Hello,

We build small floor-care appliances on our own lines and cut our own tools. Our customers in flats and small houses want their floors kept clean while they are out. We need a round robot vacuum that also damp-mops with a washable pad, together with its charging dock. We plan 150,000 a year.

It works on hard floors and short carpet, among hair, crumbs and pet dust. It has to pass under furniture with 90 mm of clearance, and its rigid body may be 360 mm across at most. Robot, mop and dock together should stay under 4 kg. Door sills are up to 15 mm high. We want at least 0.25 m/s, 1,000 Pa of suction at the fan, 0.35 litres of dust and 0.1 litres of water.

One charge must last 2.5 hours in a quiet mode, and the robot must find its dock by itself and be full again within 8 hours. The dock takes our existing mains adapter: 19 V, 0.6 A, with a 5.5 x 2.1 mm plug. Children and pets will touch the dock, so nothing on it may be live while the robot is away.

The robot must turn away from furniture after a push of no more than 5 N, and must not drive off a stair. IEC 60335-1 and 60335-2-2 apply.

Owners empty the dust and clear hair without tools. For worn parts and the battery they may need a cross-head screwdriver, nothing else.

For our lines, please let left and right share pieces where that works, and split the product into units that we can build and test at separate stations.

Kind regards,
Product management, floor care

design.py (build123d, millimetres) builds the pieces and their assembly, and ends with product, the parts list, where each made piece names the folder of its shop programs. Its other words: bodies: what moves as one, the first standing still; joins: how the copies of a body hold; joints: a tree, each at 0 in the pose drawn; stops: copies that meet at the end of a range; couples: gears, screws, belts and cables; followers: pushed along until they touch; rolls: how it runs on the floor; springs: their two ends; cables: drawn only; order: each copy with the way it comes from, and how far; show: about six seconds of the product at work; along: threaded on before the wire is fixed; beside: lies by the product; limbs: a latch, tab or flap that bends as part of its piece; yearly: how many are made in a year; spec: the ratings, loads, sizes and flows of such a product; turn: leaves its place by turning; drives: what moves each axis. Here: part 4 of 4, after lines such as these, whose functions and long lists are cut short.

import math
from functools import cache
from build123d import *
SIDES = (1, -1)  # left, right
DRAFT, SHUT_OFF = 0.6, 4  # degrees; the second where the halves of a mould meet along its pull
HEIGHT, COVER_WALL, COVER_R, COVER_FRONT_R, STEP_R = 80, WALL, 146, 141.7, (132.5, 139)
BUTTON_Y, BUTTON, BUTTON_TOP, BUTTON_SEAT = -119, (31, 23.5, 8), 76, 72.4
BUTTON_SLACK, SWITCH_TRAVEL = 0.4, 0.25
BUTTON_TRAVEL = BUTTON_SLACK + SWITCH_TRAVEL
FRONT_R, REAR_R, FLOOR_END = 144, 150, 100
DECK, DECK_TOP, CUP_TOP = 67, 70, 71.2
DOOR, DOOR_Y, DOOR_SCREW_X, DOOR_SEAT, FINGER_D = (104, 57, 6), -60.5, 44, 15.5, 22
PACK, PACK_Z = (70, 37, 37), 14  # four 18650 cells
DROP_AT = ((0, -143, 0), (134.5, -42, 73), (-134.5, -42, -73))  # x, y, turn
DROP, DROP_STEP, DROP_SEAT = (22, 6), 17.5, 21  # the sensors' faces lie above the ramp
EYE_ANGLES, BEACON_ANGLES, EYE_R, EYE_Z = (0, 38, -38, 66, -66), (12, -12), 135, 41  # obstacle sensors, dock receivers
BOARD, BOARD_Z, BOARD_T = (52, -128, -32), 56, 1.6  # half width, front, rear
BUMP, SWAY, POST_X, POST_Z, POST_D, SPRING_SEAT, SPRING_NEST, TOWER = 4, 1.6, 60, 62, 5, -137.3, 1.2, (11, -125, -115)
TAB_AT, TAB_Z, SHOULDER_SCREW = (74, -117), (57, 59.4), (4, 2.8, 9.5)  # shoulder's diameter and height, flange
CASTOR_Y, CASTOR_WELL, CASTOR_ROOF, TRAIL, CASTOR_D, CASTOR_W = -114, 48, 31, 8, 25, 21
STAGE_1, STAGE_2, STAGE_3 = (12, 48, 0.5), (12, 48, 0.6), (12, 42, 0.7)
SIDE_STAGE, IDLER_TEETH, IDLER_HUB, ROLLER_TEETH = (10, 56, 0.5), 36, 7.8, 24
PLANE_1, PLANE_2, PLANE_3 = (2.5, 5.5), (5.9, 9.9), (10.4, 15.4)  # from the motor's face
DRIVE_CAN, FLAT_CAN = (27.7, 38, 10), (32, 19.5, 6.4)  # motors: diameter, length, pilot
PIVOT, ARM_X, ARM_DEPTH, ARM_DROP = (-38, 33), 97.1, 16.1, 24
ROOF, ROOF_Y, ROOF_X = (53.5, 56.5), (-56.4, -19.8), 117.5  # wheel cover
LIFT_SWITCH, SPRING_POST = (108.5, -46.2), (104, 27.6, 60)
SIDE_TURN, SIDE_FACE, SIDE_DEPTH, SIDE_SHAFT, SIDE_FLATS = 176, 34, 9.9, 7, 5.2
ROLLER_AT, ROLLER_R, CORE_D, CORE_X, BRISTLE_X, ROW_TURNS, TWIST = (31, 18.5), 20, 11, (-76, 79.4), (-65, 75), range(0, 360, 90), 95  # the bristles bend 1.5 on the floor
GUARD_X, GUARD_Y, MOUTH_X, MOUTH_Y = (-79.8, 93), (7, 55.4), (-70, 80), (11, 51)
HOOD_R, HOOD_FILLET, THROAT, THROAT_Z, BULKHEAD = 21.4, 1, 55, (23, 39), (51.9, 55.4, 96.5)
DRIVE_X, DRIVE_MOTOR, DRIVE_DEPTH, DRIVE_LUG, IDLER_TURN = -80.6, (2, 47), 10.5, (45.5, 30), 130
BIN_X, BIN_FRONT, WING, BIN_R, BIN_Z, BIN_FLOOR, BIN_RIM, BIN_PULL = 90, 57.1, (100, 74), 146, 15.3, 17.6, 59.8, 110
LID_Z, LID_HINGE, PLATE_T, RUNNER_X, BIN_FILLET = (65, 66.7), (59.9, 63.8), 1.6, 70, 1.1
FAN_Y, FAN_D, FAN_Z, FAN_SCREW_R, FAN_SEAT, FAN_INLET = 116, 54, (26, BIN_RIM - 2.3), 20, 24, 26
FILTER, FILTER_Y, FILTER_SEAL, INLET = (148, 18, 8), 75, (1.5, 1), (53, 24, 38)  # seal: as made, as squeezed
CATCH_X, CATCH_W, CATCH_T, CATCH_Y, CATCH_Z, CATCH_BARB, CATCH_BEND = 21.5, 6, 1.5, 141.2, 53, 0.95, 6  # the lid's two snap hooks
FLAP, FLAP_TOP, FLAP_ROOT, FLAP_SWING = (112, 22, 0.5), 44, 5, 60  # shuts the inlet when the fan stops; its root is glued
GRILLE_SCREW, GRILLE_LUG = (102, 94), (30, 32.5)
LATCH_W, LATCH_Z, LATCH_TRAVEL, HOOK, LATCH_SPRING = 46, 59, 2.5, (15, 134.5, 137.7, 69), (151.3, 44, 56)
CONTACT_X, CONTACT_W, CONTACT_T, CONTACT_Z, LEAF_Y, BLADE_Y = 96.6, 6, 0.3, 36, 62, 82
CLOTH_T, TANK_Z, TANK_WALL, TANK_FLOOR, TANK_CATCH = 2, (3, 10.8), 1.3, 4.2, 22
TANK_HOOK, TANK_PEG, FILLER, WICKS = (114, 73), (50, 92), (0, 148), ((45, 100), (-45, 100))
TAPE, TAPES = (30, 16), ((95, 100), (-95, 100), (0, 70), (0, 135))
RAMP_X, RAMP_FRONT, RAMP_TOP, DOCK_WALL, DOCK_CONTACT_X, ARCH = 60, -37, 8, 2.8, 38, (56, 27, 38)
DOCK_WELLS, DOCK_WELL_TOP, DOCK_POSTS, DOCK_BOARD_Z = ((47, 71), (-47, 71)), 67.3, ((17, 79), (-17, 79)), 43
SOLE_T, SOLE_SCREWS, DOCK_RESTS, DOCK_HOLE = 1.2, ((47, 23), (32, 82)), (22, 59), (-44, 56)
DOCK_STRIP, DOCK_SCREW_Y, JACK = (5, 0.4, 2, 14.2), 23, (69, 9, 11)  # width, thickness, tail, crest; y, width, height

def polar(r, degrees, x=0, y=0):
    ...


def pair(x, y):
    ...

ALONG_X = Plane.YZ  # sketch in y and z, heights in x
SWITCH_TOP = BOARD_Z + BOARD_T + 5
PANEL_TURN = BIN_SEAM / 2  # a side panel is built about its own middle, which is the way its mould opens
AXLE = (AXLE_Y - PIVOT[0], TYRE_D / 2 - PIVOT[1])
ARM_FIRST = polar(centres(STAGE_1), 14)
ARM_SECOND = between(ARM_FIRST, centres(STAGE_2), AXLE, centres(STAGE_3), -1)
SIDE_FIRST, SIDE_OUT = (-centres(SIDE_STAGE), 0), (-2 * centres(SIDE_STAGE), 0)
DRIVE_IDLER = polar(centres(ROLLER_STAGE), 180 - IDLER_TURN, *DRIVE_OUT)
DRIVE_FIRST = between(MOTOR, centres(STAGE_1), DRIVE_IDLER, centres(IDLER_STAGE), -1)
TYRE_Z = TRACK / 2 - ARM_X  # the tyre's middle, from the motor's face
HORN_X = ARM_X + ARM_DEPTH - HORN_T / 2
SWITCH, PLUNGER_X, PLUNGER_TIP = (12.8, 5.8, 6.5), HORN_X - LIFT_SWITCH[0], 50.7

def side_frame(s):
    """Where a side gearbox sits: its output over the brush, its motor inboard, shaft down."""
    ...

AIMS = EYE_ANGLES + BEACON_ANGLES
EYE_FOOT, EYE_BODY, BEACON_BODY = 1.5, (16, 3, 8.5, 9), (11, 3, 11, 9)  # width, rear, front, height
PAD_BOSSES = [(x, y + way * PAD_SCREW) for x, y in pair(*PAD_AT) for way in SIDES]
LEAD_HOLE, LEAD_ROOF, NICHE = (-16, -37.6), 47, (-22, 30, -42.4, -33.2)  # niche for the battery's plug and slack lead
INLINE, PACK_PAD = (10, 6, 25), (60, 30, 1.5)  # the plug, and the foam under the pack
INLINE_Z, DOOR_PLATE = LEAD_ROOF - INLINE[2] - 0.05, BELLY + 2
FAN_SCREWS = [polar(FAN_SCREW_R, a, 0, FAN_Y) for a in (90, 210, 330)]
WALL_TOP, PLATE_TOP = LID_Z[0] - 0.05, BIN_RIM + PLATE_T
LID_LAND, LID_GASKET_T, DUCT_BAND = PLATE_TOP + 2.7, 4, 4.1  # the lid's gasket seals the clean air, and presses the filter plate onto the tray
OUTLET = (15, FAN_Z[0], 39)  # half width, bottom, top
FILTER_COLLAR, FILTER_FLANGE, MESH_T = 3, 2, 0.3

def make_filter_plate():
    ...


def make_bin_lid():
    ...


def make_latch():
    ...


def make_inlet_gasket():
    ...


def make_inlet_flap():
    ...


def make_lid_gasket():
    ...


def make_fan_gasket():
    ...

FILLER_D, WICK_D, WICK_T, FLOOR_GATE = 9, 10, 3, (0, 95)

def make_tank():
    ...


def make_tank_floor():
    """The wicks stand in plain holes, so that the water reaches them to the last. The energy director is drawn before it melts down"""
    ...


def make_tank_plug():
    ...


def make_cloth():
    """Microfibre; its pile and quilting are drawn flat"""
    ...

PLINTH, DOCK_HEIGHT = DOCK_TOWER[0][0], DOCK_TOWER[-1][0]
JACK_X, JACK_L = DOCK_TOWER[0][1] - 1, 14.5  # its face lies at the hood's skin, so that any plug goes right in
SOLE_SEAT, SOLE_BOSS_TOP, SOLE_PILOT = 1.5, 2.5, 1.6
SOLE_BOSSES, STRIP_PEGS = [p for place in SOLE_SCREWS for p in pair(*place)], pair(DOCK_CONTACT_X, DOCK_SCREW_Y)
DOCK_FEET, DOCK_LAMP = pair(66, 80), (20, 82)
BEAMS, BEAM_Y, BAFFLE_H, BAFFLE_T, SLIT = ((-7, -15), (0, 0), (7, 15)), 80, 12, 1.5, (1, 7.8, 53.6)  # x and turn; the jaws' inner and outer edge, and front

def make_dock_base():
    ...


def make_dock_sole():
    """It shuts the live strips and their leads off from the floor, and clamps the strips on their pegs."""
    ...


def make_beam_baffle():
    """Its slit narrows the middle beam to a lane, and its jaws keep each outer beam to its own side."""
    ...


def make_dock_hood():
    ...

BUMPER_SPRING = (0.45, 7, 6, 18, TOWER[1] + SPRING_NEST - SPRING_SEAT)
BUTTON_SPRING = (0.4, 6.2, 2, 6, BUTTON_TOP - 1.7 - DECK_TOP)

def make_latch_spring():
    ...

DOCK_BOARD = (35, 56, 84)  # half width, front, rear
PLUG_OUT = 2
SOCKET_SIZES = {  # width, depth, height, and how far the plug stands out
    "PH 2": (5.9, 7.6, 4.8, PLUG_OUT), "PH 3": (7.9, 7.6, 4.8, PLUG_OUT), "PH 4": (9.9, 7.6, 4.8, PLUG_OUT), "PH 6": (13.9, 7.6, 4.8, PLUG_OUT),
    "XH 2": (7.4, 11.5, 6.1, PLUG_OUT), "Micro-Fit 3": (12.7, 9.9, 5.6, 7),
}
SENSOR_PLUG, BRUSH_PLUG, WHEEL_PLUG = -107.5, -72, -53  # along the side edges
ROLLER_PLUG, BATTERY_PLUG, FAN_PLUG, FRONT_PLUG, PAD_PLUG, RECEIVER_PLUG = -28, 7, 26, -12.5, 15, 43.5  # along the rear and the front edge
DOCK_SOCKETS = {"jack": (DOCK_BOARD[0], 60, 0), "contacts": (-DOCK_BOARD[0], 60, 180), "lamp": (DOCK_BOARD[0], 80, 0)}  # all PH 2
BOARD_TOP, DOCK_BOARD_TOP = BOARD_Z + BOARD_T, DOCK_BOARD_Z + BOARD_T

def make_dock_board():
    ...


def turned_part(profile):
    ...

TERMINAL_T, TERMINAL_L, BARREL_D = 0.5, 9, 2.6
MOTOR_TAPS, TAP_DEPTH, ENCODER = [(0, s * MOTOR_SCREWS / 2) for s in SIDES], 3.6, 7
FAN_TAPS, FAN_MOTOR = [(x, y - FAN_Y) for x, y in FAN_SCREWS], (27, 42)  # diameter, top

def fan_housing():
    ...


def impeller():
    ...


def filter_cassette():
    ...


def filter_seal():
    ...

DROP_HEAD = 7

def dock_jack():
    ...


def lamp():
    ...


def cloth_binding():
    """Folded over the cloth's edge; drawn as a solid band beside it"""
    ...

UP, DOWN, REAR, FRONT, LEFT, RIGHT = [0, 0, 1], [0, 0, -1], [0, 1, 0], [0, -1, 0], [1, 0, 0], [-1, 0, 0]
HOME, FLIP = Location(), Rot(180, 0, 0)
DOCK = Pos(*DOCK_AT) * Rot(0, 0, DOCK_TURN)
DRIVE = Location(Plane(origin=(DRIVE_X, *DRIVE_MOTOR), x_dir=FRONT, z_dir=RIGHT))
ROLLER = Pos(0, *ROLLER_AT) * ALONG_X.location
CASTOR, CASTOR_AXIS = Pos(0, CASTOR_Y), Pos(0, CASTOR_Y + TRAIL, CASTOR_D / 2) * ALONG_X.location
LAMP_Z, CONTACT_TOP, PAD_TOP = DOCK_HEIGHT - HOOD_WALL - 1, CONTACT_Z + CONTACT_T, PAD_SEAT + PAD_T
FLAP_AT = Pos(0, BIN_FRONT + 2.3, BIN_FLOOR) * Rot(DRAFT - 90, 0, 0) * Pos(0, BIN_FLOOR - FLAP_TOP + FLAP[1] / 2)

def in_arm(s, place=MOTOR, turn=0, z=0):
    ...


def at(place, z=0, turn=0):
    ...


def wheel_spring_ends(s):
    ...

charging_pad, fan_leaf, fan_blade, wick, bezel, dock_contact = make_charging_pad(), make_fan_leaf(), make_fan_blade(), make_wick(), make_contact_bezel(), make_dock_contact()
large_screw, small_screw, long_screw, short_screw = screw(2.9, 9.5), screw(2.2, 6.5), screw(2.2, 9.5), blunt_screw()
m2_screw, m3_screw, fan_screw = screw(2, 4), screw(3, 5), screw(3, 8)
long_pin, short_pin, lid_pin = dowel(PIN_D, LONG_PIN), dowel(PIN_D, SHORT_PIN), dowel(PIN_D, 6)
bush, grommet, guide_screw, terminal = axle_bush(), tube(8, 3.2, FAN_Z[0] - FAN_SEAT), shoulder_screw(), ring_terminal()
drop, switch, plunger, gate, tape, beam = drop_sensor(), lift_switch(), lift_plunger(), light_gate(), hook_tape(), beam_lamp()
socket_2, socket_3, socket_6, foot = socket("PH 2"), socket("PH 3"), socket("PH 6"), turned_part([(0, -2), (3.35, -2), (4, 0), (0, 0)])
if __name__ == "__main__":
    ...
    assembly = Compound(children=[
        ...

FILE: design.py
        *[at(p, GRILLE_LUG[1]) * large_screw for p in pair(*GRILLE_SCREW)],  # Bin screw
        HOME * make_latch(),  # Latch-1
        Pos(0, *LATCH_SPRING[:2]) * make_latch_spring(),  # Latch spring-1
        HOME * make_filter_plate(),  # Filter plate-1
        Pos(0, FILTER_Y, PLATE_TOP) * filter_cassette(),  # Filter-1
        Pos(0, FILTER_Y, PLATE_TOP) * filter_seal(),  # Filter seal-1
        HOME * make_bin_lid(),  # Bin lid-1
        Pos(0, 0, LID_LAND - LID_GASKET_T) * make_lid_gasket(),  # Lid gasket-1
        *[Pos(s * (BIN_X - 3.5) - 3, *LID_HINGE) * ALONG_X.location * lid_pin for s in SIDES],  # Lid pin
        Pos(0, FAN_Y) * fan_housing(),  # Fan-1
        Pos(0, FAN_Y) * impeller(),  # Impeller-1
        *[at(p, FAN_SEAT) * grommet for p in FAN_SCREWS],  # Fan washer
        *[at(p, FAN_SEAT - 2) * FLIP * fan_screw for p in FAN_SCREWS],  # Fan screw
        Pos(0, FAN_Y, FAN_Z[1]) * turned_part([(0, 0), (FAN_D / 2, 0), (FAN_D / 2, MESH_T), (0, MESH_T)]),  # Fan filter-1
        Pos(0, FAN_Y, FAN_Z[1] + MESH_T) * make_fan_gasket(),  # Fan gasket-1
        FLAP_AT * make_inlet_flap(),  # Inlet flap-1
        Pos(0, BIN_FRONT, BIN_Z) * Rot(90 - DRAFT, 0, 0) * Pos(0, sum(INLET[1:]) / 2 - BIN_Z) * make_inlet_gasket(),  # Inlet gasket-1
        *[Pos(s * CONTACT_X, 0) * fan_blade for s in SIDES],  # Fan blade
        *[at(p, CONTACT_TOP, 90) * terminal for p in pair(CONTACT_X, BLADE_Y)],  # Blade terminal
        *[at(p, CONTACT_TOP + TERMINAL_T) * small_screw for p in pair(CONTACT_X, BLADE_Y)],  # Blade screw
        HOME * make_tank(),  # Tank-1
        HOME * make_tank_floor(),  # Tank floor-1
        Pos(*FILLER) * make_tank_plug(),  # Tank plug-1
        *[at(p, CLOTH_T) * wick for p in WICKS],  # Wick
        *[at(p) * tape for p in TAPES],  # Hook tape
        HOME * make_cloth(),  # Cloth-1
        HOME * cloth_binding(),  # Cloth binding-1
        DOCK * make_dock_base(),  # Dock base-1
        DOCK * make_dock_hood(),  # Dock hood-1
        *[DOCK * at(p, DOCK_WELL_TOP - 2.3) * FLIP * large_screw for p in DOCK_WELLS],  # Dock screw
        *[DOCK * at(p) * bezel for p in pair(DOCK_CONTACT_X, 0)],  # Contact bezel
        *[DOCK * at(p) * dock_contact for p in pair(DOCK_CONTACT_X, 0)],  # Dock contact
        DOCK * make_dock_sole(),  # Dock sole-1
        *[DOCK * at(p, SOLE_SEAT) * FLIP * short_screw for p in SOLE_BOSSES],  # Sole screw
        DOCK * Pos(0, 0, DOCK_BOARD_Z) * make_dock_board(),  # Dock board-1
        *[DOCK * at(p, DOCK_BOARD_TOP, p[2]) * socket_2 for p in DOCK_SOCKETS.values()],  # Dock socket
        *[DOCK * at((x, BEAM_Y), DOCK_BOARD_TOP, turn) * beam for x, turn in BEAMS],  # Beam lamp
        DOCK * Pos(0, 0, DOCK_BOARD_TOP) * make_beam_baffle(),  # Beam baffle-1
        *[DOCK * at(p, DOCK_BOARD_TOP + BAFFLE_T) * large_screw for p in DOCK_POSTS],  # Dock board screw
        DOCK * Pos(JACK_X, JACK[0], PLINTH) * dock_jack(),  # Dock jack-1
        DOCK * at(DOCK_LAMP, LAMP_Z) * lamp(),  # Dock lamp-1
        *[DOCK * at(p, 2) * foot for p in DOCK_FEET],  # Dock foot
    ])


# Product


def made(material, finish, *names, **more):
    return {name: {"folder": name.lower().replace(" ", "_"), "material": material, "finish": finish, **more} for name in names}


def bought(what, *names, **more):
    return {name: {"bought": what, **more} for name in names}


def taps(d, pitch, places, z0, z1):
    return [{"male": False, "d": d, "pitch": pitch, "from": [x, y, z0], "to": [x, y, z1]} for x, y in places]


def copies(name, count, first=1):
    return [f"{name}-{k}" for k in range(first, first + count)]


def put(names, way=None, travel=30):
    return {"put": [names] if isinstance(names, str) else names, **({"from": [*way], "travel": travel} if way else {})}


def group(name, *steps):
    return {"group": name, "steps": list(steps)}


def hinge(name, on, where, axis, **more):
    return {"name": name, "type": "hinge", "on": on, "moves": name, "at": [*where.position], "axis": axis, **more}


def slide(name, on, where, axis, travel, **more):
    return {"name": name, "type": "slide", "on": on, "moves": name, "at": [*where], "axis": axis, "range": [0, travel], **more}


def train(*stages):
    """Couples of a spur train, from the output back to the motor; a stage is (joint, copy, teeth of its pinion, teeth of its wheel)."""
    return [{"follows": b[0], "drive": a[0], "ratio": -a[3] / b[2], "between": [b[1], a[1]]} for a, b in zip(stages, stages[1:])]


def lead(d, colours, *corners, start="frame", end=None, place=HOME):
    """Wires side by side along straight runs, bent round each corner at over three diameters."""
    run = [(place * Pos(*p)).position for p in corners]
    ways = [(b - a).normalized() for a, b in zip(run, run[1:])]
    across = Vector(0, 0, 1).cross(ways[0]).normalized() if abs(ways[0].Z) < 0.99 else Vector(1, 0, 0)
    points, cores = [(start, run[0], ways[0], across)], colours.split()
    for p, a, b in zip(run[1:], ways, ways[1:]):
        cut = max((2.8 + len(cores) / 2) * d * math.tan(math.radians(a.get_angle(b)) / 2), 2)
        points.append((start, p - a * cut, a, across))
        across -= (a + b) * (across.dot(b) / (1 + a.dot(b)))
        points.append((start, p + b * cut, b, across))
    points.append((end or start, run[-1], ways[-1], across))
    return [
        {"d": d, "finish": f"{colour} plastic", "through": [[body, [*(p + side * d * (k - (len(cores) - 1) / 2))], [*way]] for body, p, way, side in points]}
        for k, colour in enumerate(cores)
    ]


HANDS = [(1, 1, "left"), (2, -1, "right")]  # copy number, side, name
CASE, WHITE, BLACK, BLUE, NATURAL = "PC-ABS V0", "white plastic", "black plastic", "#2a35a8 plastic", "#ece8dc plastic"
PLUG_X, PLUG_REAR, PLUG_FRONT, PLUG_Z = BOARD[0] + PLUG_OUT, BOARD[2] + PLUG_OUT, BOARD[1] - PLUG_OUT, BOARD_TOP + 2.4
EYE_TOPS = [(*polar(EYE_R + 5.7, a - 90), EYE_Z + EYE_BODY[3]) for a in AIMS]

DROP_TOP, BARREL_Z, DOCK_PLUG_X, DOCK_PLUG_Z = DROP_SEAT + DROP_HEAD, BARREL_D / 2, DOCK_BOARD[0] + PLUG_OUT, DOCK_BOARD_TOP + 2.4


def side_leads(s, hand):
    mirrored = lambda *corners: [(s * x, y, z) for x, y, z in corners]
    (nx, ny, top), (fx, fy, _), (bx, by, _), (px, py) = EYE_TOPS[1], EYE_TOPS[3], EYE_TOPS[5], PAD_BOSSES[0]
    motor_x, lane, fan_x = ARM_X - DRIVE_CAN[1] - ENCODER / 2, CONTACT_X + 2, FAN_PLUG + 2
    colour, high, level = ("red", PLUG_Z, 49) if s > 0 else ("black", PLUG_Z + 4.6, 47)
    return [
        lead(1.3, "red black grey", *mirrored((PLUG_X, WHEEL_PLUG, PLUG_Z), (motor_x + 11, WHEEL_PLUG, PLUG_Z), (motor_x + 4, *polar(29, 72, *PIVOT)), (motor_x, *polar(DRIVE_CAN[0] / 2 - 2.2, 72, *PIVOT))), end=f"{hand} arm"),
        lead(1, "yellow white", *mirrored((PLUG_X, WHEEL_PLUG - 4.5, PLUG_Z), (80, WHEEL_PLUG - 4.5, PLUG_Z), (92, LIFT_SWITCH[1], PLUG_Z), (LIFT_SWITCH[0] - SWITCH[0] / 2, LIFT_SWITCH[1], PLUG_Z))),
        # The right side motor's lead is crossed in its plug, so that the brushes turn against each other and both sweep inward
        lead(1.2, "red black" if s > 0 else "black red", *mirrored((PLUG_X, BRUSH_PLUG, PLUG_Z), (70, BRUSH_PLUG, PLUG_Z), (78, BRUSH_PLUG, SIDE_FACE + FLAT_CAN[1] + 2))),
        lead(1.6, "blue", *mirrored((PLUG_X, SENSOR_PLUG + 1.5, PLUG_Z), (nx, SENSOR_PLUG + 1.5, PLUG_Z), (nx, ny, top))),
        lead(1.6, "blue", *mirrored((PLUG_X, SENSOR_PLUG + 3.3, PLUG_Z), (80, SENSOR_PLUG + 3.3, PLUG_Z), (fx, fy, PLUG_Z), (fx, fy, top))),
        lead(1.6, "green", *mirrored((PLUG_X, SENSOR_PLUG + 5.1, PLUG_Z), (76, SENSOR_PLUG + 5.1, PLUG_Z), (118, -58, PLUG_Z), (134, -43.5, PLUG_Z), (134, -43.5, DROP_TOP))),
        lead(1.6, "white", *mirrored((RECEIVER_PLUG, PLUG_FRONT, PLUG_Z), (RECEIVER_PLUG, by, PLUG_Z), (bx, by, top))),
        lead(
            1.4, colour, (fan_x + s, PLUG_REAR, PLUG_Z), (fan_x + s, -23, PLUG_Z), (fan_x + s * 12, -19, high),
            *mirrored((lane, -19, high), (lane, LEAF_Y - 2, PLUG_Z), (113, LEAF_Y, 52), (113, LEAF_Y, CONTACT_TOP + BARREL_Z), (CONTACT_X + TERMINAL_L, LEAF_Y, CONTACT_TOP + BARREL_Z)),
        ),
        lead(1.4, colour, *mirrored((CONTACT_X, BLADE_Y + TERMINAL_L, CONTACT_TOP + BARREL_Z), (CONTACT_X, 98, CONTACT_TOP + BARREL_Z), (95.5, 118, 40), (70, 134.4, 38), (42, 145.6, 33), (12, 151.5, 29), (12, FAN_Y + FAN_D / 2, 29)), start="bin"),
        lead(
            1.4, colour, (PAD_PLUG - s, PLUG_FRONT, PLUG_Z), (PAD_PLUG - s, -135.5, PLUG_Z), (PAD_PLUG - s, -135.5, level), (PAD_PLUG - s, py, level),
            *mirrored((28, py, level), (28, py, PAD_TOP + BARREL_Z), (px - TERMINAL_L, py, PAD_TOP + BARREL_Z)),
        ),
        # The docked robot faces the other way, so its plus lies on the dock's -x side
        lead(
            1.2, "black" if s > 0 else "red", (-DOCK_PLUG_X, DOCK_SOCKETS["contacts"][1] - s, DOCK_PLUG_Z), (DOCK_HOLE[0], DOCK_SOCKETS["contacts"][1] - s, DOCK_PLUG_Z),
            (DOCK_HOLE[0], DOCK_HOLE[1] + 1 - s, SOLE_T + 1), (DOCK_HOLE[0] + 3 + 3 * s, 49, SOLE_T + 1), (s * DOCK_CONTACT_X, 40, SOLE_T + 1), (s * DOCK_CONTACT_X, DOCK_SCREW_Y + 4, SOLE_T + 1), place=DOCK,
        ),
    ]


def wheel_steps(n, s, hand):
    out, inward, side = [s, 0, 0], [-s, 0, 0], hand.title()
    return [
        group(f"{hand} gear cover", put(f"{side} arm cover-1"), put(f"Axle bush-{n}", inward)),
        group(f"{hand} tyre", put(f"Wheel hub-{n}"), put(f"Tyre-{n}", out)),
        group(f"{hand} wheel motor", put([f"Wheel motor-{n}", f"Wheel rotor-{n}"]), put(f"Pinion-{n}", out)),
        group(
            f"{hand} drive", put(f"{side} arm-1"), put(f"@{hand} wheel motor", inward, 40), put(copies("Wheel motor screw", 2, 2 * n - 1), out),
            put(copies("Arm pin", 3, 3 * n - 2), out), put(f"First gear-{n}", out), put(f"Second gear-{n}", out), put(f"Wheel gear-{n}", out), put(f"@{hand} gear cover", out),
            put(copies("Arm screw", 3, 3 * n - 2), out), put(f"@{hand} tyre", out), put(f"Hub screw-{n}", out),
        ),
        group(f"{hand} wheel cover", put(f"{side} wheel cover-1"), put([f"Lift switch-{n}", f"Lift plunger-{n}"], UP)),
        group(f"{hand} side motor", put([f"Side motor-{n}", f"Side rotor-{n}"]), put(f"Side pinion-{n}", DOWN)),
        group(
            f"{hand} side drive", put(f"Side case-{n}"), put(f"@{hand} side motor", UP), put(copies("Side motor screw", 2, 2 * n - 1), DOWN),
            put(copies("Side pin", 2, 2 * n - 1), DOWN), put(f"Side gear-{n}", DOWN), put(f"Brush gear-{n}", DOWN), put(f"Side cover-{n}", DOWN), put(copies("Side cover screw", 2, 2 * n - 1), DOWN),
        ),
        group(f"{hand} side brush", put(copies("Tuft", 3, 3 * n - 2)), put(f"Brush hub-{n}", UP)),
        put(f"@{hand} side drive", UP, 70), put(copies("Side case screw", 2, 2 * n - 1), UP, 60), put(f"@{hand} drive", UP, 75),
        put(f"@{hand} wheel cover", UP, 50), put(copies("Wheel cover screw", 3, 3 * n - 2), UP, 45),
    ]


BOARD_PARTS = [*copies("Two-way socket", 3), *copies("Three-way socket", 2), *copies("Six-way socket", 5), "Fan socket-1", "Roller socket-1", "Battery socket-1", *copies("Light gate", 2), "Start switch-1"]
BRISTLE_ROWS = [*copies("Bristle row", 2), "Front bristle row-1", "Rear bristle row-1"]
DOCK_BOARD_PARTS = [*copies("Dock socket", len(DOCK_SOCKETS)), *copies("Beam lamp", len(BEAMS))]
WHEEL_MOTOR, SIDE_MOTOR = "DC motor 28 x 38, 12 V 4300 rpm 4 W, with magnetic encoder", "DC motor 32 x 20, 12 V 4700 rpm 1 W"
ROLLER_MOTOR, BLOWER = "DC motor 28 x 38, 12 V 9000 rpm 7 W", "brushless fan motor 14.4 V 8 W with blower and driver, 1200 Pa"
LIFT, START = "microswitch 12.8 x 5.8, 30 V 0.1 A", "tact switch 6 x 6 x 5, 12 V 50 mA"
CASSETTE = "pleated air filter cassette 148 x 18 x 8 with mesh pre-filter and foam seal"

product = {
    "name": "Robot vacuum with mop and charging dock",
    "yearly": 150000,
    "pieces": {
        **made(CASE, WHITE, "Top cover", "Upper shell", "Left panel", "Right panel", "Bumper", "Bin wall", "Dock base", "Dock sole", "Chassis", "Battery door", "Bin tray"),
        **made("PA6-GF30", BLACK, "Left arm", "Right arm", "Left arm cover", "Right arm cover", "Side case", "Side cover", "Drive case", "Drive cover"),
        **made(CASE, BLACK, "Left wheel cover", "Right wheel cover", "Wheel hub", "Roller hood", "Roller core", "Contact bezel", "Beam baffle"),
        **made(CASE, BLUE, "Roller guard", "Brush hub"),
        **made("PC", WHITE, "Button"),
        **made("PC-ABS", WHITE, "Filter plate", "Tank", "Tank floor"),
        **made("PC", "#a9a9b4 plastic", "Bin lid"),
        **made("PC", "#0c0c0e plastic", "Bumper window", "Dock hood"),
        **made("acetal (POM)", NATURAL, "First gear", "Second gear", "Wheel gear", "Side gear", "Brush gear", "Idler", "Roller gear"),
        **made("acetal (POM)", BLACK, "Castor cup", "Castor roller", "Bearing block"),
        **made("acetal (POM)", WHITE, "Latch"),
        **made("TPE", "black rubber", "Tyre"),
        **made("silicone", "grey rubber", "Tank plug"),
        **made("rubber", "black rubber", "Scraper lip", "Inlet flap"),
        **made("foam", "dark grey foam", "Inlet gasket", "Fan gasket", "Lid gasket", "Battery pad"),
        **made("felt", "white felt", "Wick"),
        **made("fabric", "white fabric", "Cloth"),
        **made("brass C360", "brass", "Pinion", "Side pinion"),
        **made("cold-heading steel C10C", "zinc steel", "Castor stem"),
        **made("stainless steel 304", "stainless steel", "Roller shaft"),
        **made("steel DC01", "nickel", "Charging pad"),
        **made("phosphor bronze", "nickel", "Fan blade"),
        **made("phosphor bronze", "nickel", "Fan leaf", "Dock contact", flexible=True),
        **made("spring steel", "steel", "Wheel spring", "Bumper spring", "Button spring", "Latch spring"),
        **made("FR4", "green plastic", "Main board", "Dock board"),
        **bought("TAPPING 2.9x9.5", "Shell screw", "Door screw", "Board screw", "Hub screw", "Wheel cover screw", "Brush screw", "Hood screw", "Drive screw", "Bin screw", "Dock screw", "Dock board screw"),
        **bought("TAPPING 2.2x9.5", "Arm screw", "Spring anchor", "Side case screw", "Drive cover screw"),
        **bought("TAPPING 2.2x6.5", "Cover screw", "Panel screw", "Sensor screw", "Leaf screw", "Blade screw", "Pad screw", "Side cover screw"),
        **bought(
            "thread-forming screw for plastics 2 x 5, blunt, with cross pan head", "Sole screw", finish="zinc steel", material="steel", grams=0.2,
            threads=[{"male": True, "d": 2, "pitch": -0.89, "from": [0, 0, 0], "to": [0, 0, -5]}],
        ),
        **bought(
            "thread-forming shoulder screw 2.2 x 8, shoulder 4 x 2.8, flanged cross head", "Bumper screw", finish="zinc steel", material="steel", grams=1.3,
            threads=[{"male": True, "d": 2.2, "pitch": -0.79, "from": [0, 0, 0], "to": [0, 0, -8]}],
        ),
        # Machine screws have a thread-locking patch; thread-forming screws lock themselves in the plastic, and flats carry the hubs' torque
        **bought("ISO7045 M3x5", "Wheel motor screw", "Roller motor screw"),
        **bought("ISO7045 M2x4", "Side motor screw"),
        **bought("ISO7045 M3x8", "Fan screw"),
        **bought("DIN6799 3.2", "Castor clip"),
        **bought("hardened needle roller 2 x 17.8 to DIN 5402", "Arm pin", finish="steel", material="bearing steel 100Cr6", grams=0.44),
        **bought("hardened needle roller 2 x 11.8 to DIN 5402", "Side pin", "Drive pin", finish="steel", material="bearing steel 100Cr6", grams=0.29),
        # The knurls of these two pins are drawn plain
        **bought("stainless steel pin 2 x 6, knurled at one end", "Lid pin", finish="stainless steel", material="stainless steel 304", grams=0.15),
        **bought("stainless steel pin 3 x 30, knurled at one end", "Castor axle", finish="stainless steel", material="stainless steel 304", grams=1.7),
        **bought("FOOT 8x2", "Dock foot"),
        **bought("LED 3", "Dock lamp"),
        **bought("infrared LED 3 mm, 940 nm, 1.3 V 10 mA", "Beam lamp", finish="dark grey plastic", grams=0.15),
        **bought(WHEEL_MOTOR, "Wheel motor", finish="zinc steel", material="steel", grams=86, threads=taps(3, 0.5, MOTOR_TAPS, 0, -TAP_DEPTH)),
        **bought(WHEEL_MOTOR, "Wheel rotor", finish="steel", material="steel", grams=1),
        **bought(ROLLER_MOTOR, "Roller motor", finish="zinc steel", material="steel", grams=80, threads=taps(3, 0.5, MOTOR_TAPS, 0, -TAP_DEPTH)),
        **bought(ROLLER_MOTOR, "Roller rotor", finish="steel", material="steel", grams=1),
        **bought(SIDE_MOTOR, "Side motor", finish="zinc steel", material="steel", grams=45, threads=taps(2, 0.4, MOTOR_TAPS, 0, -TAP_DEPTH)),
        **bought(SIDE_MOTOR, "Side rotor", finish="steel", material="steel", grams=0.6),
        **bought(BLOWER, "Fan", finish=BLACK, material="PBT-GF30", grams=57, threads=taps(3, 0.5, FAN_TAPS, FAN_Z[0], FAN_Z[0] + 4.8)),
        **bought(BLOWER, "Impeller", finish=NATURAL, material="PBT-GF30", grams=8),
        **bought("lithium-ion battery pack 14.4 V 2600 mAh, four 18650 cells with protection board and thermistor", "Battery", finish="#2f6fc0 plastic", grams=200),
        **bought(CASSETTE, "Filter", finish=WHITE, grams=9),
        **bought(CASSETTE, "Filter seal", finish="dark grey foam", material="foam", grams=0.1),
        **bought("self-adhesive nylon mesh air filter 54 x 0.3", "Fan filter", finish=WHITE, material="fabric", grams=0.2),
        **bought("infrared obstacle sensor module 3.3 V 20 mA", "Obstacle sensor", finish=BLACK, material="PC", grams=2),
        **bought("infrared receiver module 38 kHz, 3.3 V 1 mA", "Dock receiver", finish=BLACK, material="PC", grams=1.5),
        **bought("infrared drop sensor module 3.3 V 20 mA", "Drop sensor", finish="dark grey plastic", material="PC", grams=3),
        **bought("slotted optical switch 3.3 V 10 mA, 5 mm gap", "Light gate", finish=BLACK, grams=0.5),
        **bought(LIFT, "Lift switch", finish=BLACK, material="PBT-GF30", grams=0.7),
        **bought(LIFT, "Lift plunger", finish="red plastic", grams=0.1),
        **bought(START, "Start switch", "Start plunger", finish=BLACK, grams=0.15),
        **bought("JST PH connector, 2 ways, 2 A, side entry, with its plug", "Two-way socket", "Dock socket", finish=NATURAL, grams=0.3),
        **bought("JST PH connector, 3 ways, 2 A, side entry, with its plug", "Three-way socket", finish=NATURAL, grams=0.4),
        **bought("JST PH connector, 4 ways, 2 A, side entry, with its plug", "Fan socket", finish=NATURAL, grams=0.5),
        **bought("JST PH connector, 6 ways, 2 A, side entry, with its plug", "Six-way socket", finish=NATURAL, grams=0.7),
        **bought("JST XH connector, 2 ways, 3 A, side entry, with its plug", "Roller socket", finish=NATURAL, grams=0.5),
        **bought("Molex Micro-Fit 3.0 connector, 3 ways, 8.5 A, side entry, with its plug", "Battery socket", finish=BLACK, grams=1.6),
        **bought("Molex Micro-Fit 3.0 wire-to-wire connector, 3 ways, 8.5 A, plug and socket", "Battery plug", finish=BLACK, grams=2),
        **bought("crimp ring terminal 2.3 x 4.5, tinned", "Pad terminal", "Leaf terminal", "Blade terminal", finish="nickel", material="brass C260", grams=0.2),
        **bought("DC power jack 5.5 x 2.1, 19 V 0.6 A", "Dock jack", finish=BLACK, grams=2),
        **bought("sintered bronze bush 8 x 11 x 7", "Axle bush", finish="bronze", material="sintered bronze", grams=2.1),
        **bought("rubber washer 3.2 x 8 x 2", "Fan washer", finish="black rubber", material="rubber", grams=0.1),
        **bought("nylon bristle bundle 3.2 x 71", "Tuft", finish="#c8c8c8 plastic", material="PA6", grams=0.6, flexible=True),
        **bought("nylon strip brush 14.5 x 145", "Bristle row", "Front bristle row", "Rear bristle row", finish=BLUE, material="PA6", grams=3, flexible=True),
        **bought("self-adhesive hook tape 30 x 16", "Hook tape", finish=WHITE, material="fabric", grams=0.2),
        **bought("polyester binding tape 8 x 0.4", "Cloth binding", finish="white fabric", material="fabric", grams=1.5),
    },
    "bodies": {
        "frame": ["Chassis-1"],
        **{body: names for n, s, hand in HANDS for body, names in {
            f"{hand} arm": [
                f"{hand.title()} arm-1", f"{hand.title()} arm cover-1", f"Wheel motor-{n}", f"Axle bush-{n}",
                *copies("Arm screw", 3, 3 * n - 2), *copies("Arm pin", 3, 3 * n - 2), *copies("Wheel motor screw", 2, 2 * n - 1),
            ],
            f"{hand} wheel": [f"Wheel gear-{n}", f"Wheel hub-{n}", f"Tyre-{n}", f"Hub screw-{n}"],
            f"{hand} second gear": [f"Second gear-{n}"],
            f"{hand} first gear": [f"First gear-{n}"],
            f"{hand} wheel rotor": [f"Wheel rotor-{n}", f"Pinion-{n}"],
            f"{hand} plunger": [f"Lift plunger-{n}"],
            f"{hand} brush": [f"Brush gear-{n}", f"Brush hub-{n}", f"Brush screw-{n}", *copies("Tuft", 3, 3 * n - 2)],
            f"{hand} side gear": [f"Side gear-{n}"],
            f"{hand} side rotor": [f"Side rotor-{n}", f"Side pinion-{n}"],
        }.items()},
        "roller": ["Roller core-1", "Roller shaft-1", "Roller gear-1", *BRISTLE_ROWS],
        "idler": ["Idler-1"],
        "roller first gear": ["First gear-3"],
        "roller rotor": ["Roller rotor-1", "Pinion-3"],
        "castor": ["Castor cup-1", "Castor stem-1", "Castor clip-1", "Castor axle-1"],
        "castor roller": ["Castor roller-1"],
        "bumper": ["Bumper-1", "Bumper window-1"],
        "button": ["Button-1"],
        "start plunger": ["Start plunger-1"],
        # With the lid open, the filter plate and its filter lift out for emptying; here they are a part of the bin
        "bin": [
            "Bin tray-1", "Bin wall-1", "Filter plate-1", "Filter-1", "Filter seal-1", "Fan-1", "Fan filter-1", "Fan gasket-1", "Inlet gasket-1", "Inlet flap-1", "Latch spring-1",
            *copies("Fan washer", 3), *copies("Fan screw", 3), *(name for piece in ("Bin screw", "Lid pin", "Fan blade", "Blade terminal", "Blade screw") for name in copies(piece, 2)),
        ],
        "fan": ["Impeller-1"],
        "latch": ["Latch-1"],
        "lid": ["Bin lid-1", "Lid gasket-1"],
    },
    "joins": [
        *(join for n, s, hand in HANDS for join in (
            *([pin, f"{hand.title()} arm-1", "press"] for pin in copies("Arm pin", 3, 3 * n - 2)),
            *([pin, f"Side case-{n}", "press"] for pin in copies("Side pin", 2, 2 * n - 1)),
            *([f"Brush hub-{n}", tuft, "overmould"] for tuft in copies("Tuft", 3, 3 * n - 2)),
            [f"Axle bush-{n}", f"{hand.title()} arm cover-1", "press"], [f"Tyre-{n}", f"Wheel hub-{n}", "overmould"],
            [f"Pinion-{n}", f"Wheel rotor-{n}", "press"], [f"Side pinion-{n}", f"Side rotor-{n}", "press"],
            [f"Drive pin-{n}", "Drive case-1", "press"], [f"Lid pin-{n}", "Bin tray-1", "press"],
            [f"Wick-{n}", "Tank floor-1", "press"], [f"Contact bezel-{n}", "Dock base-1", "weld"], [f"Dock foot-{n}", "Dock base-1", "glue"],
        )),
        *([part, "Main board-1", "solder"] for part in BOARD_PARTS),
        *([part, "Dock board-1", "solder"] for part in DOCK_BOARD_PARTS),
        *([sensor, "Chassis-1", "snap"] for sensor in copies("Drop sensor", len(DROP_AT))),
        *([row, "Roller core-1", "glue"] for row in BRISTLE_ROWS),
        # The cloth clings to the hook tape and peels off for washing
        *(join for tape in copies("Hook tape", len(TAPES)) for join in ([tape, "Tank floor-1", "glue"], ["Cloth-1", tape, "glue"])),
        # Welds are ultrasonic. The guard pulls off its snaps with about 30 N, and the tank with about 17 N
        ["Bumper window-1", "Bumper-1", "weld"], ["Pinion-3", "Roller rotor-1", "press"], ["Roller core-1", "Roller shaft-1", "overmould"],
        ["Roller guard-1", "Roller hood-1", "snap"], ["Scraper lip-1", "Roller guard-1", "glue"],
        ["Castor stem-1", "Castor cup-1", "press"], ["Castor axle-1", "Castor cup-1", "press"], ["Castor clip-1", "Castor stem-1", "snap"],
        ["Filter seal-1", "Filter plate-1", "press"], ["Fan filter-1", "Fan-1", "glue"], ["Fan gasket-1", "Fan filter-1", "glue"],
        ["Inlet gasket-1", "Bin tray-1", "glue"], ["Inlet flap-1", "Bin tray-1", "glue"], ["Lid gasket-1", "Bin lid-1", "glue"], ["Battery pad-1", "Battery door-1", "glue"],
        ["Cloth binding-1", "Cloth-1", "sew"], ["Tank floor-1", "Tank-1", "weld"], ["Tank plug-1", "Tank-1", "press"], ["Tank-1", "Chassis-1", "snap"],
        ["Dock lamp-1", "Dock hood-1", "glue"],
    ],
    "joints": [
        *(joint for n, s, hand in HANDS for joint in (
            hinge(f"{hand} arm", "frame", in_arm(s), RIGHT, range=[0, ARM_DROP], lifted=True),
            hinge(f"{hand} wheel", f"{hand} arm", in_arm(s, AXLE, z=TYRE_Z), LEFT),
            hinge(f"{hand} second gear", f"{hand} arm", in_arm(s, ARM_SECOND, z=PLANE_2[1]), LEFT),
            hinge(f"{hand} first gear", f"{hand} arm", in_arm(s, ARM_FIRST, z=PLANE_1[1]), LEFT),
            hinge(f"{hand} wheel rotor", f"{hand} arm", in_arm(s), LEFT),
            slide(f"{hand} plunger", "frame", (s * HORN_X, LIFT_SWITCH[1], ROOF[1]), UP, 1),
            hinge(f"{hand} brush", "frame", side_frame(s) * at(SIDE_OUT, SIDE_DEPTH), [0, 0, -s]),
            hinge(f"{hand} side gear", "frame", side_frame(s) * at(SIDE_FIRST, PLANE_1[1]), [0, 0, -s]),
            hinge(f"{hand} side rotor", "frame", side_frame(s), [0, 0, -s]),
        )),
        hinge("roller", "frame", ROLLER, LEFT),
        hinge("idler", "frame", DRIVE * at(DRIVE_IDLER, PLANE_2[0]), LEFT),
        hinge("roller first gear", "frame", DRIVE * at(DRIVE_FIRST, PLANE_1[1]), LEFT),
        hinge("roller rotor", "frame", DRIVE, LEFT),
        hinge("castor", "frame", CASTOR * Pos(0, 0, CASTOR_ROOF), UP),
        hinge("castor roller", "castor", CASTOR_AXIS, LEFT),
        # Struck askew or from a side, the bumper also yaws and shifts in the windows of its tabs, and breaks the gate on that side; here it only slides
        slide("bumper", "frame", (0, TAB_AT[1], TAB_Z[0]), REAR, BUMP),
        slide("button", "frame", (0, BUTTON_Y, BUTTON_SEAT), DOWN, BUTTON_TRAVEL),
        slide("start plunger", "frame", (0, BUTTON_Y, SWITCH_TOP), DOWN, SWITCH_TRAVEL),
        slide("bin", "frame", (0, FLOOR_END, BIN_Z), REAR, BIN_PULL, comes_out=True, after={"latch": LATCH_TRAVEL}),
        slide("latch", "bin", (0, LATCH_SPRING[0], LATCH_Z), DOWN, LATCH_TRAVEL),
        # The lid opens once the bin is out; the latch may be let go by then
        hinge("lid", "bin", Pos(0, *LID_HINGE), LEFT, range=[0, 100], after={"latch": LATCH_TRAVEL, "bin": BIN_PULL, "lid catch": CATCH_BEND}, holds_by=["Bin lid-1", "Bin tray-1"]),
        hinge("fan", "bin", Pos(0, FAN_Y, FAN_MOTOR[1]), DOWN),
    ],
    "limbs": [
        {
            "name": "lid catch", "of": "Bin lid-1", "box": [[-CATCH_X - CATCH_W, CATCH_Y - 2.2, CATCH_Z - 4], [CATCH_X + CATCH_W, CATCH_Y + 2, LID_Z[0] - 0.5]],
            "at": [0, CATCH_Y - CATCH_T / 2, LID_Z[0] - 0.5], "axis": RIGHT, "range": [0, CATCH_BEND],
        },
        {
            "name": "inlet flap", "of": "Inlet flap-1", "box": [[-FLAP[0], FLAP_ROOT - FLAP[1] / 2, -1], [FLAP[0], FLAP[1], 1]],
            "at": [*(FLAP_AT * Pos(0, FLAP_ROOT - FLAP[1] / 2, FLAP[2])).position], "axis": LEFT, "range": [0, FLAP_SWING],
        },
    ],
    "stops": [
        *({"joint": f"{hand} arm", "at": end, "between": [f"{hand.title()} arm-1", f"{hand.title()} wheel cover-1"]} for n, s, hand in HANDS for end in (0, ARM_DROP)),
        {"joint": "bumper", "at": 0, "between": ["Bumper-1", "Bumper screw-1"]},
        {"joint": "bumper", "at": BUMP, "between": ["Bumper-1", "Chassis-1"]},
        {"joint": "button", "at": 0, "between": ["Button-1", "Top cover-1"]},
        {"joint": "button", "at": BUTTON_TRAVEL, "between": ["Button-1", "Start plunger-1"]},
        *({"joint": "latch", "at": end, "between": ["Latch-1", "Bin wall-1"]} for end in (0, LATCH_TRAVEL)),
    ],
    "couples": [
        *(couple for n, s, hand in HANDS for couple in (
            *train(
                (f"{hand} wheel", f"Wheel gear-{n}", None, STAGE_3[1]), (f"{hand} second gear", f"Second gear-{n}", STAGE_3[0], STAGE_2[1]),
                (f"{hand} first gear", f"First gear-{n}", STAGE_2[0], STAGE_1[1]), (f"{hand} wheel rotor", f"Pinion-{n}", STAGE_1[0], None),
            ),
            *train((f"{hand} brush", f"Brush gear-{n}", None, SIDE_STAGE[1]), (f"{hand} side gear", f"Side gear-{n}", *SIDE_STAGE[:2]), (f"{hand} side rotor", f"Side pinion-{n}", SIDE_STAGE[0], None)),
        )),
        *train(
            ("roller", "Roller gear-1", None, ROLLER_TEETH), ("idler", "Idler-1", IDLER_TEETH, IDLER_TEETH),
            ("roller first gear", "First gear-3", STAGE_2[0], STAGE_1[1]), ("roller rotor", "Pinion-3", STAGE_1[0], None),
        ),
    ],
    "followers": [
        *({"joint": f"{hand} plunger", "between": [f"Lift plunger-{n}", f"{hand.title()} arm-1"], "toward": -1} for n, s, hand in HANDS),
        {"joint": "start plunger", "between": ["Start plunger-1", "Button-1"], "toward": -1},
    ],
    "drives": [
        *({"joint": f"{hand} wheel", "by": [f"Wheel motor-{n}", f"Wheel rotor-{n}"], "rated": 0.16, "peak": 0.6, "speed": 460} for n, s, hand in HANDS),
        *({"joint": f"{hand} brush", "by": [f"Side motor-{n}", f"Side rotor-{n}"], "rated": 0.03, "peak": 0.12, "speed": 900} for n, s, hand in HANDS),
        {"joint": "roller", "by": ["Roller motor-1", "Roller rotor-1"], "rated": 0.035, "peak": 0.15, "speed": 6600},
        {"joint": "fan", "by": ["Fan-1", "Impeller-1"], "rated": 0.003, "peak": 0.008, "speed": 96000},
    ],
    "rolls": {"along": FRONT, "wheels": [["left wheel", "Tyre-1"], ["right wheel", "Tyre-2"], ["castor roller", "Castor roller-1"]]},
    "springs": [
        *({"copy": f"Wheel spring-{n}", "from": [f"{hand} arm", wheel_spring_ends(s)[0]], "to": ["frame", wheel_spring_ends(s)[1]]} for n, s, hand in HANDS),
        *({"copy": f"Bumper spring-{n}", "from": ["bumper", [s * POST_X, SPRING_SEAT, POST_Z]], "to": ["frame", [s * POST_X, SPRING_SEAT + BUMPER_SPRING[4], POST_Z]]} for n, s, hand in HANDS),
        {"copy": "Button spring-1", "from": ["frame", [0, BUTTON_Y, DECK_TOP]], "to": ["button", [0, BUTTON_Y, DECK_TOP + BUTTON_SPRING[4]]]},
        {"copy": "Latch spring-1", "from": ["bin", [0, *LATCH_SPRING[:2]]], "to": ["latch", [0, LATCH_SPRING[0], LATCH_SPRING[2]]]},
    ],
    # Rails: CELLS, 14.4 V from the battery through 8.5 A plugs and a 5 A fuse. VBAT, behind the power switch, a transistor that the start button or the dock turns on
    # and the controller holds on: 0.85 A in the quiet mode that gives the 150 minutes, 1.7 A at full power, 4.5 A at most, and nothing when off.
    # +3V3, 0.4 A from the step-down converter. CHARGE, 19 V 0.6 A, which the dock switches on once it finds the robot's pads; a charger chip makes 0.5 A and 16.8 V of it.
    # Wheel motors, 1.3 A stalled: an H-bridge each, which limits them to 0.5 A and so to their peak torque, with encoder and lift switch on a six-way plug.
    # Side motors (0.4 A stalled) and roller motor (2 A stalled, on a 3 A plug): low-side switches, each with a shunt by which the controller stops a jammed brush, and a resettable fuse.
    # Fan (0.6 A, through the bin's contacts): a low-side switch, on a four-way plug. Obstacle and drop sensors: the controller's analogue inputs, on three six-way plugs. Dock receivers: two inputs,
    # on three-way plugs. Light gates and start switch stand on the board. The start button, the lift switches and the drop sensors stop all drives; there are no brakes.
    # A sensor's or an encoder's three cores are drawn as one wire
    "cables": [
        *(wire for n, s, hand in HANDS for cable in side_leads(s, hand) for wire in cable),
        # The pack's lead lets it lie beside the robot, and the board's lead lets the plug be drawn out of its niche
        *lead(1.4, "red yellow black", (24, DOOR_Y + 14.7, PACK_Z + 1.8), *((x, LEAD_HOLE[1], z) for x, z in ((24, PACK_Z + 1.8), (24, 42), (4, 42), (4, 15.6), (LEAD_HOLE[0], 15.6), (LEAD_HOLE[0], INLINE_Z)))),
        *lead(
            1.4, "black yellow red", (*LEAD_HOLE, INLINE_Z + INLINE[2]), (*LEAD_HOLE, 53.2), (LEAD_HOLE[0], -22, 53.2), (LEAD_HOLE[0], -22, 30),
            (BATTERY_PLUG, -14, 30), (BATTERY_PLUG, -14, PLUG_Z), (BATTERY_PLUG, BOARD[2] + SOCKET_SIZES["Micro-Fit 3"][3], PLUG_Z),
        ),
        *lead(1.4, "red black", (ROLLER_PLUG, PLUG_REAR, PLUG_Z), (ROLLER_PLUG, -20, PLUG_Z), (ROLLER_PLUG, DRIVE_MOTOR[0], 54), (DRIVE_X + DRIVE_CAN[1] + 2, DRIVE_MOTOR[0], 54)),
        *lead(1.6, "blue", (FRONT_PLUG + 4, PLUG_FRONT, PLUG_Z), (FRONT_PLUG + 4, -138, PLUG_Z), (-6, *EYE_TOPS[0][1:])),
        *lead(1.6, "green", (FRONT_PLUG, PLUG_FRONT, PLUG_Z), (FRONT_PLUG, -137, PLUG_Z), (FRONT_PLUG + 1, -138, 42), (-8, DROP_AT[0][1], DROP_TOP)),
        *lead(1.2, "black red", (JACK_X - JACK_L, JACK[0], 13), (58, JACK[0], 13), (57, DOCK_SOCKETS["jack"][1], 28), (48, DOCK_SOCKETS["jack"][1], DOCK_PLUG_Z), (DOCK_PLUG_X, DOCK_SOCKETS["jack"][1], DOCK_PLUG_Z), place=DOCK),
        *lead(1, "green black", (*DOCK_LAMP, LAMP_Z - 4), (*DOCK_LAMP, 64), (-25, 80, 64), (-25, 70, 62), (30, 72, 62), (43, 82, 58), (44, 81, DOCK_PLUG_Z), (DOCK_PLUG_X, DOCK_SOCKETS["lamp"][1], DOCK_PLUG_Z), place=DOCK),
    ],
    "order": [
        put("Chassis-1"), put(copies("Charging pad", 2), UP, 60), put(copies("Pad terminal", 2), UP, 60), put(copies("Pad screw", 4), UP, 60), put(copies("Drop sensor", 3), UP, 60),
        put(copies("Fan leaf", 2), UP, 55), put(copies("Leaf terminal", 2), UP, 45), put(copies("Leaf screw", 2), UP, 45),
        group("castor fork", put("Castor cup-1"), put("Castor stem-1", DOWN, 40), put("Castor roller-1", DOWN), put("Castor axle-1", LEFT, 40)),
        put("@castor fork", DOWN, 40), put("Castor clip-1", RIGHT, 6),
        *(step for hand in HANDS for step in wheel_steps(*hand)),
        group(
            "roller brush", put("Roller shaft-1"), put("Roller core-1", RIGHT, 160),
            *(put(row, (0, *polar(1, turn + TWIST / 2))) for row, turn in zip(BRISTLE_ROWS, ROW_TURNS)), put("Bearing block-1", LEFT),
        ),
        group("roller motor", put(["Roller motor-1", "Roller rotor-1"]), put("Pinion-3", RIGHT)),
        group(
            "roller drive", put("Drive case-1"), put("@roller motor", LEFT), put(copies("Roller motor screw", 2), RIGHT), put(copies("Drive pin", 2), RIGHT),
            put("First gear-3", RIGHT), put("Idler-1", RIGHT), put("Roller gear-1", RIGHT), put("Drive cover-1", RIGHT), put(copies("Drive cover screw", 2), RIGHT),
        ),
        group("roller head", put("Roller hood-1"), put("@roller drive", RIGHT, 45), put("Drive screw-1", UP, 60)),
        put("@roller head", UP, 70), put(copies("Hood screw", 3), UP, 60),
        put([*copies("Obstacle sensor", len(EYE_ANGLES)), *copies("Dock receiver", len(BEACON_ANGLES))], UP), put(copies("Sensor screw", len(AIMS)), UP, 40),
        group("board", put("Main board-1"), put([*BOARD_PARTS, "Start plunger-1"], UP, 10)),
        put("@board", UP), put(copies("Board screw", 4), UP),
        group("bumper shell", put("Bumper-1"), put("Bumper window-1", FRONT, 170), put(copies("Bumper spring", 2), REAR)),
        put("@bumper shell", FRONT, 160), put(copies("Bumper screw", 2), UP),
        put(copies("Spring anchor", 2), UP), put(copies("Wheel spring", 2), UP),
        put("Left panel-1", (*polar(1, PANEL_TURN), 0)), put("Right panel-1", (*polar(1, 180 - PANEL_TURN), 0)), put(copies("Panel screw", 2), DOWN),
        group("sprung latch", put("Latch-1"), put("Latch spring-1", DOWN)),
        group("rear wall", put("Bin wall-1"), put("@sprung latch", FRONT)),
        group("sealed lid", put("Bin lid-1"), put("Lid gasket-1", DOWN)),

        group(
            "dust bin", put("Bin tray-1"), {"put": ["Inlet flap-1"], "path": [[0, 8, 0], [0, 0, 50]]},
            put(copies("Fan blade", 2), UP, 50), put(copies("Blade terminal", 2), UP, 40), put(copies("Blade screw", 2), UP, 40), put(copies("Fan washer", 3), UP, 45),
            put(["Fan-1", "Impeller-1"], UP, 45), put(copies("Fan screw", 3), DOWN), put("Fan filter-1", UP), put("Fan gasket-1", UP), put("Inlet gasket-1", FRONT),
            put("Filter plate-1", UP), put(["Filter-1", "Filter seal-1"], UP),
            put("@rear wall", REAR, 70), put(copies("Bin screw", 2), UP, 50), put("@sealed lid", UP), put("Lid pin-1", LEFT, 10), put("Lid pin-2", RIGHT, 10),
        ),
        put("@dust bin", REAR, BIN_PULL),
        group("top", put("Top cover-1"), put("Button-1", DOWN), put("Button spring-1", DOWN), put("Upper shell-1", DOWN), put(copies("Cover screw", 6), DOWN)),
        put("@top", UP), put(copies("Shell screw", 6), DOWN, 60),
        put("Battery-1", DOWN, 45), put("Battery plug-1", DOWN, 35),
        group("door", put("Battery door-1"), put("Battery pad-1", UP)), put("@door", DOWN), put(copies("Door screw", 2), DOWN),
        # The roller goes in from below, its square socket first, as the owner fits it
        {"put": ["@roller brush"], "turn": {"at": [CORE_X[0] + 1.7, *ROLLER_AT], "axis": REAR, "angle": 4.6}, "path": [[7, 0, -0.6], [0, 0, -45]]},
        group("guard", put("Roller guard-1"), put("Scraper lip-1", FRONT, 10)), put("@guard", DOWN),
        put("@left side brush", DOWN), put("@right side brush", DOWN), put(copies("Brush screw", 2), DOWN),
        group("bound cloth", put("Cloth-1"), put("Cloth binding-1", DOWN)),
        group("mop", put("Tank-1"), put("Tank floor-1", DOWN), put(copies("Wick", 2), DOWN), put("Tank plug-1", UP), put(copies("Hook tape", len(TAPES)), DOWN), put("@bound cloth", DOWN)),
        put("@mop", DOWN),
        group("dock top", put("Dock hood-1"), put("Dock lamp-1", DOWN, 80)),
        group("beacon board", put("Dock board-1"), put(DOCK_BOARD_PARTS, UP, 10)),
        group(
            "dock", put("Dock base-1"), put(copies("Contact bezel", 2), UP), put("Dock jack-1", UP), put("@beacon board", UP), put("Beam baffle-1", UP), put(copies("Dock board screw", 2), UP),
            put("@dock top", UP, 75), put(copies("Dock screw", 2), DOWN, 80), put(copies("Dock contact", 2), DOWN), put("Dock sole-1", DOWN), put(copies("Sole screw", 4), DOWN), put(copies("Dock foot", 2), DOWN),
        ),
        put("@dock", UP, 10),
    ],
    "show": [
        {"move": {"button": BUTTON_TRAVEL}, "seconds": 0.3},
        {"move": {"button": 0}, "seconds": 0.2},
        {"move": {"roll": 260, "left brush": 900, "right brush": 900, "roller": 2160, "fan": 3600, "inlet flap": FLAP_SWING}, "seconds": 2.2, "steady": True},
        {"move": {"bumper": BUMP}, "seconds": 0.2},
        {"move": {"bumper": 0, "roll": 140, "left brush": 1440, "right brush": 1440, "roller": 3600, "fan": 5760}, "seconds": 1.2, "steady": True},
        {"move": {"latch": LATCH_TRAVEL, "inlet flap": 0}, "seconds": 0.3},
        {"move": {"bin": BIN_PULL}, "seconds": 0.9},
        {"move": {"lid catch": CATCH_BEND}, "seconds": 0.1},
        {"move": {"lid": 90}, "seconds": 0.7},
    ],
    "beside": ["Dock base-1"],
    "spec": {
        "grams": 3450,
        "size": [None, None, HEIGHT],
        "volts": 14.4, "watts": 13, "run_hours": 2.5,
        "flows": [
            {"of": "air", "in": [0, GUARD_Y[1] - 2, sum(THROAT_Z) / 2], "out": [0, BIN_R - 1, sum(OUTLET[1:]) / 2 + 2], "open": {"inlet flap": FLAP_SWING}, "bore": 3},
            {"of": "water", "in": [FILLER[0], FILLER[1] - 8, sum(TANK_Z) / 2], "out": [WICKS[0][0] + WICK_D / 2 - 1, WICKS[0][1], CLOTH_T + WICK_T + 0.5], "bore": 2},
        ],
    },
}
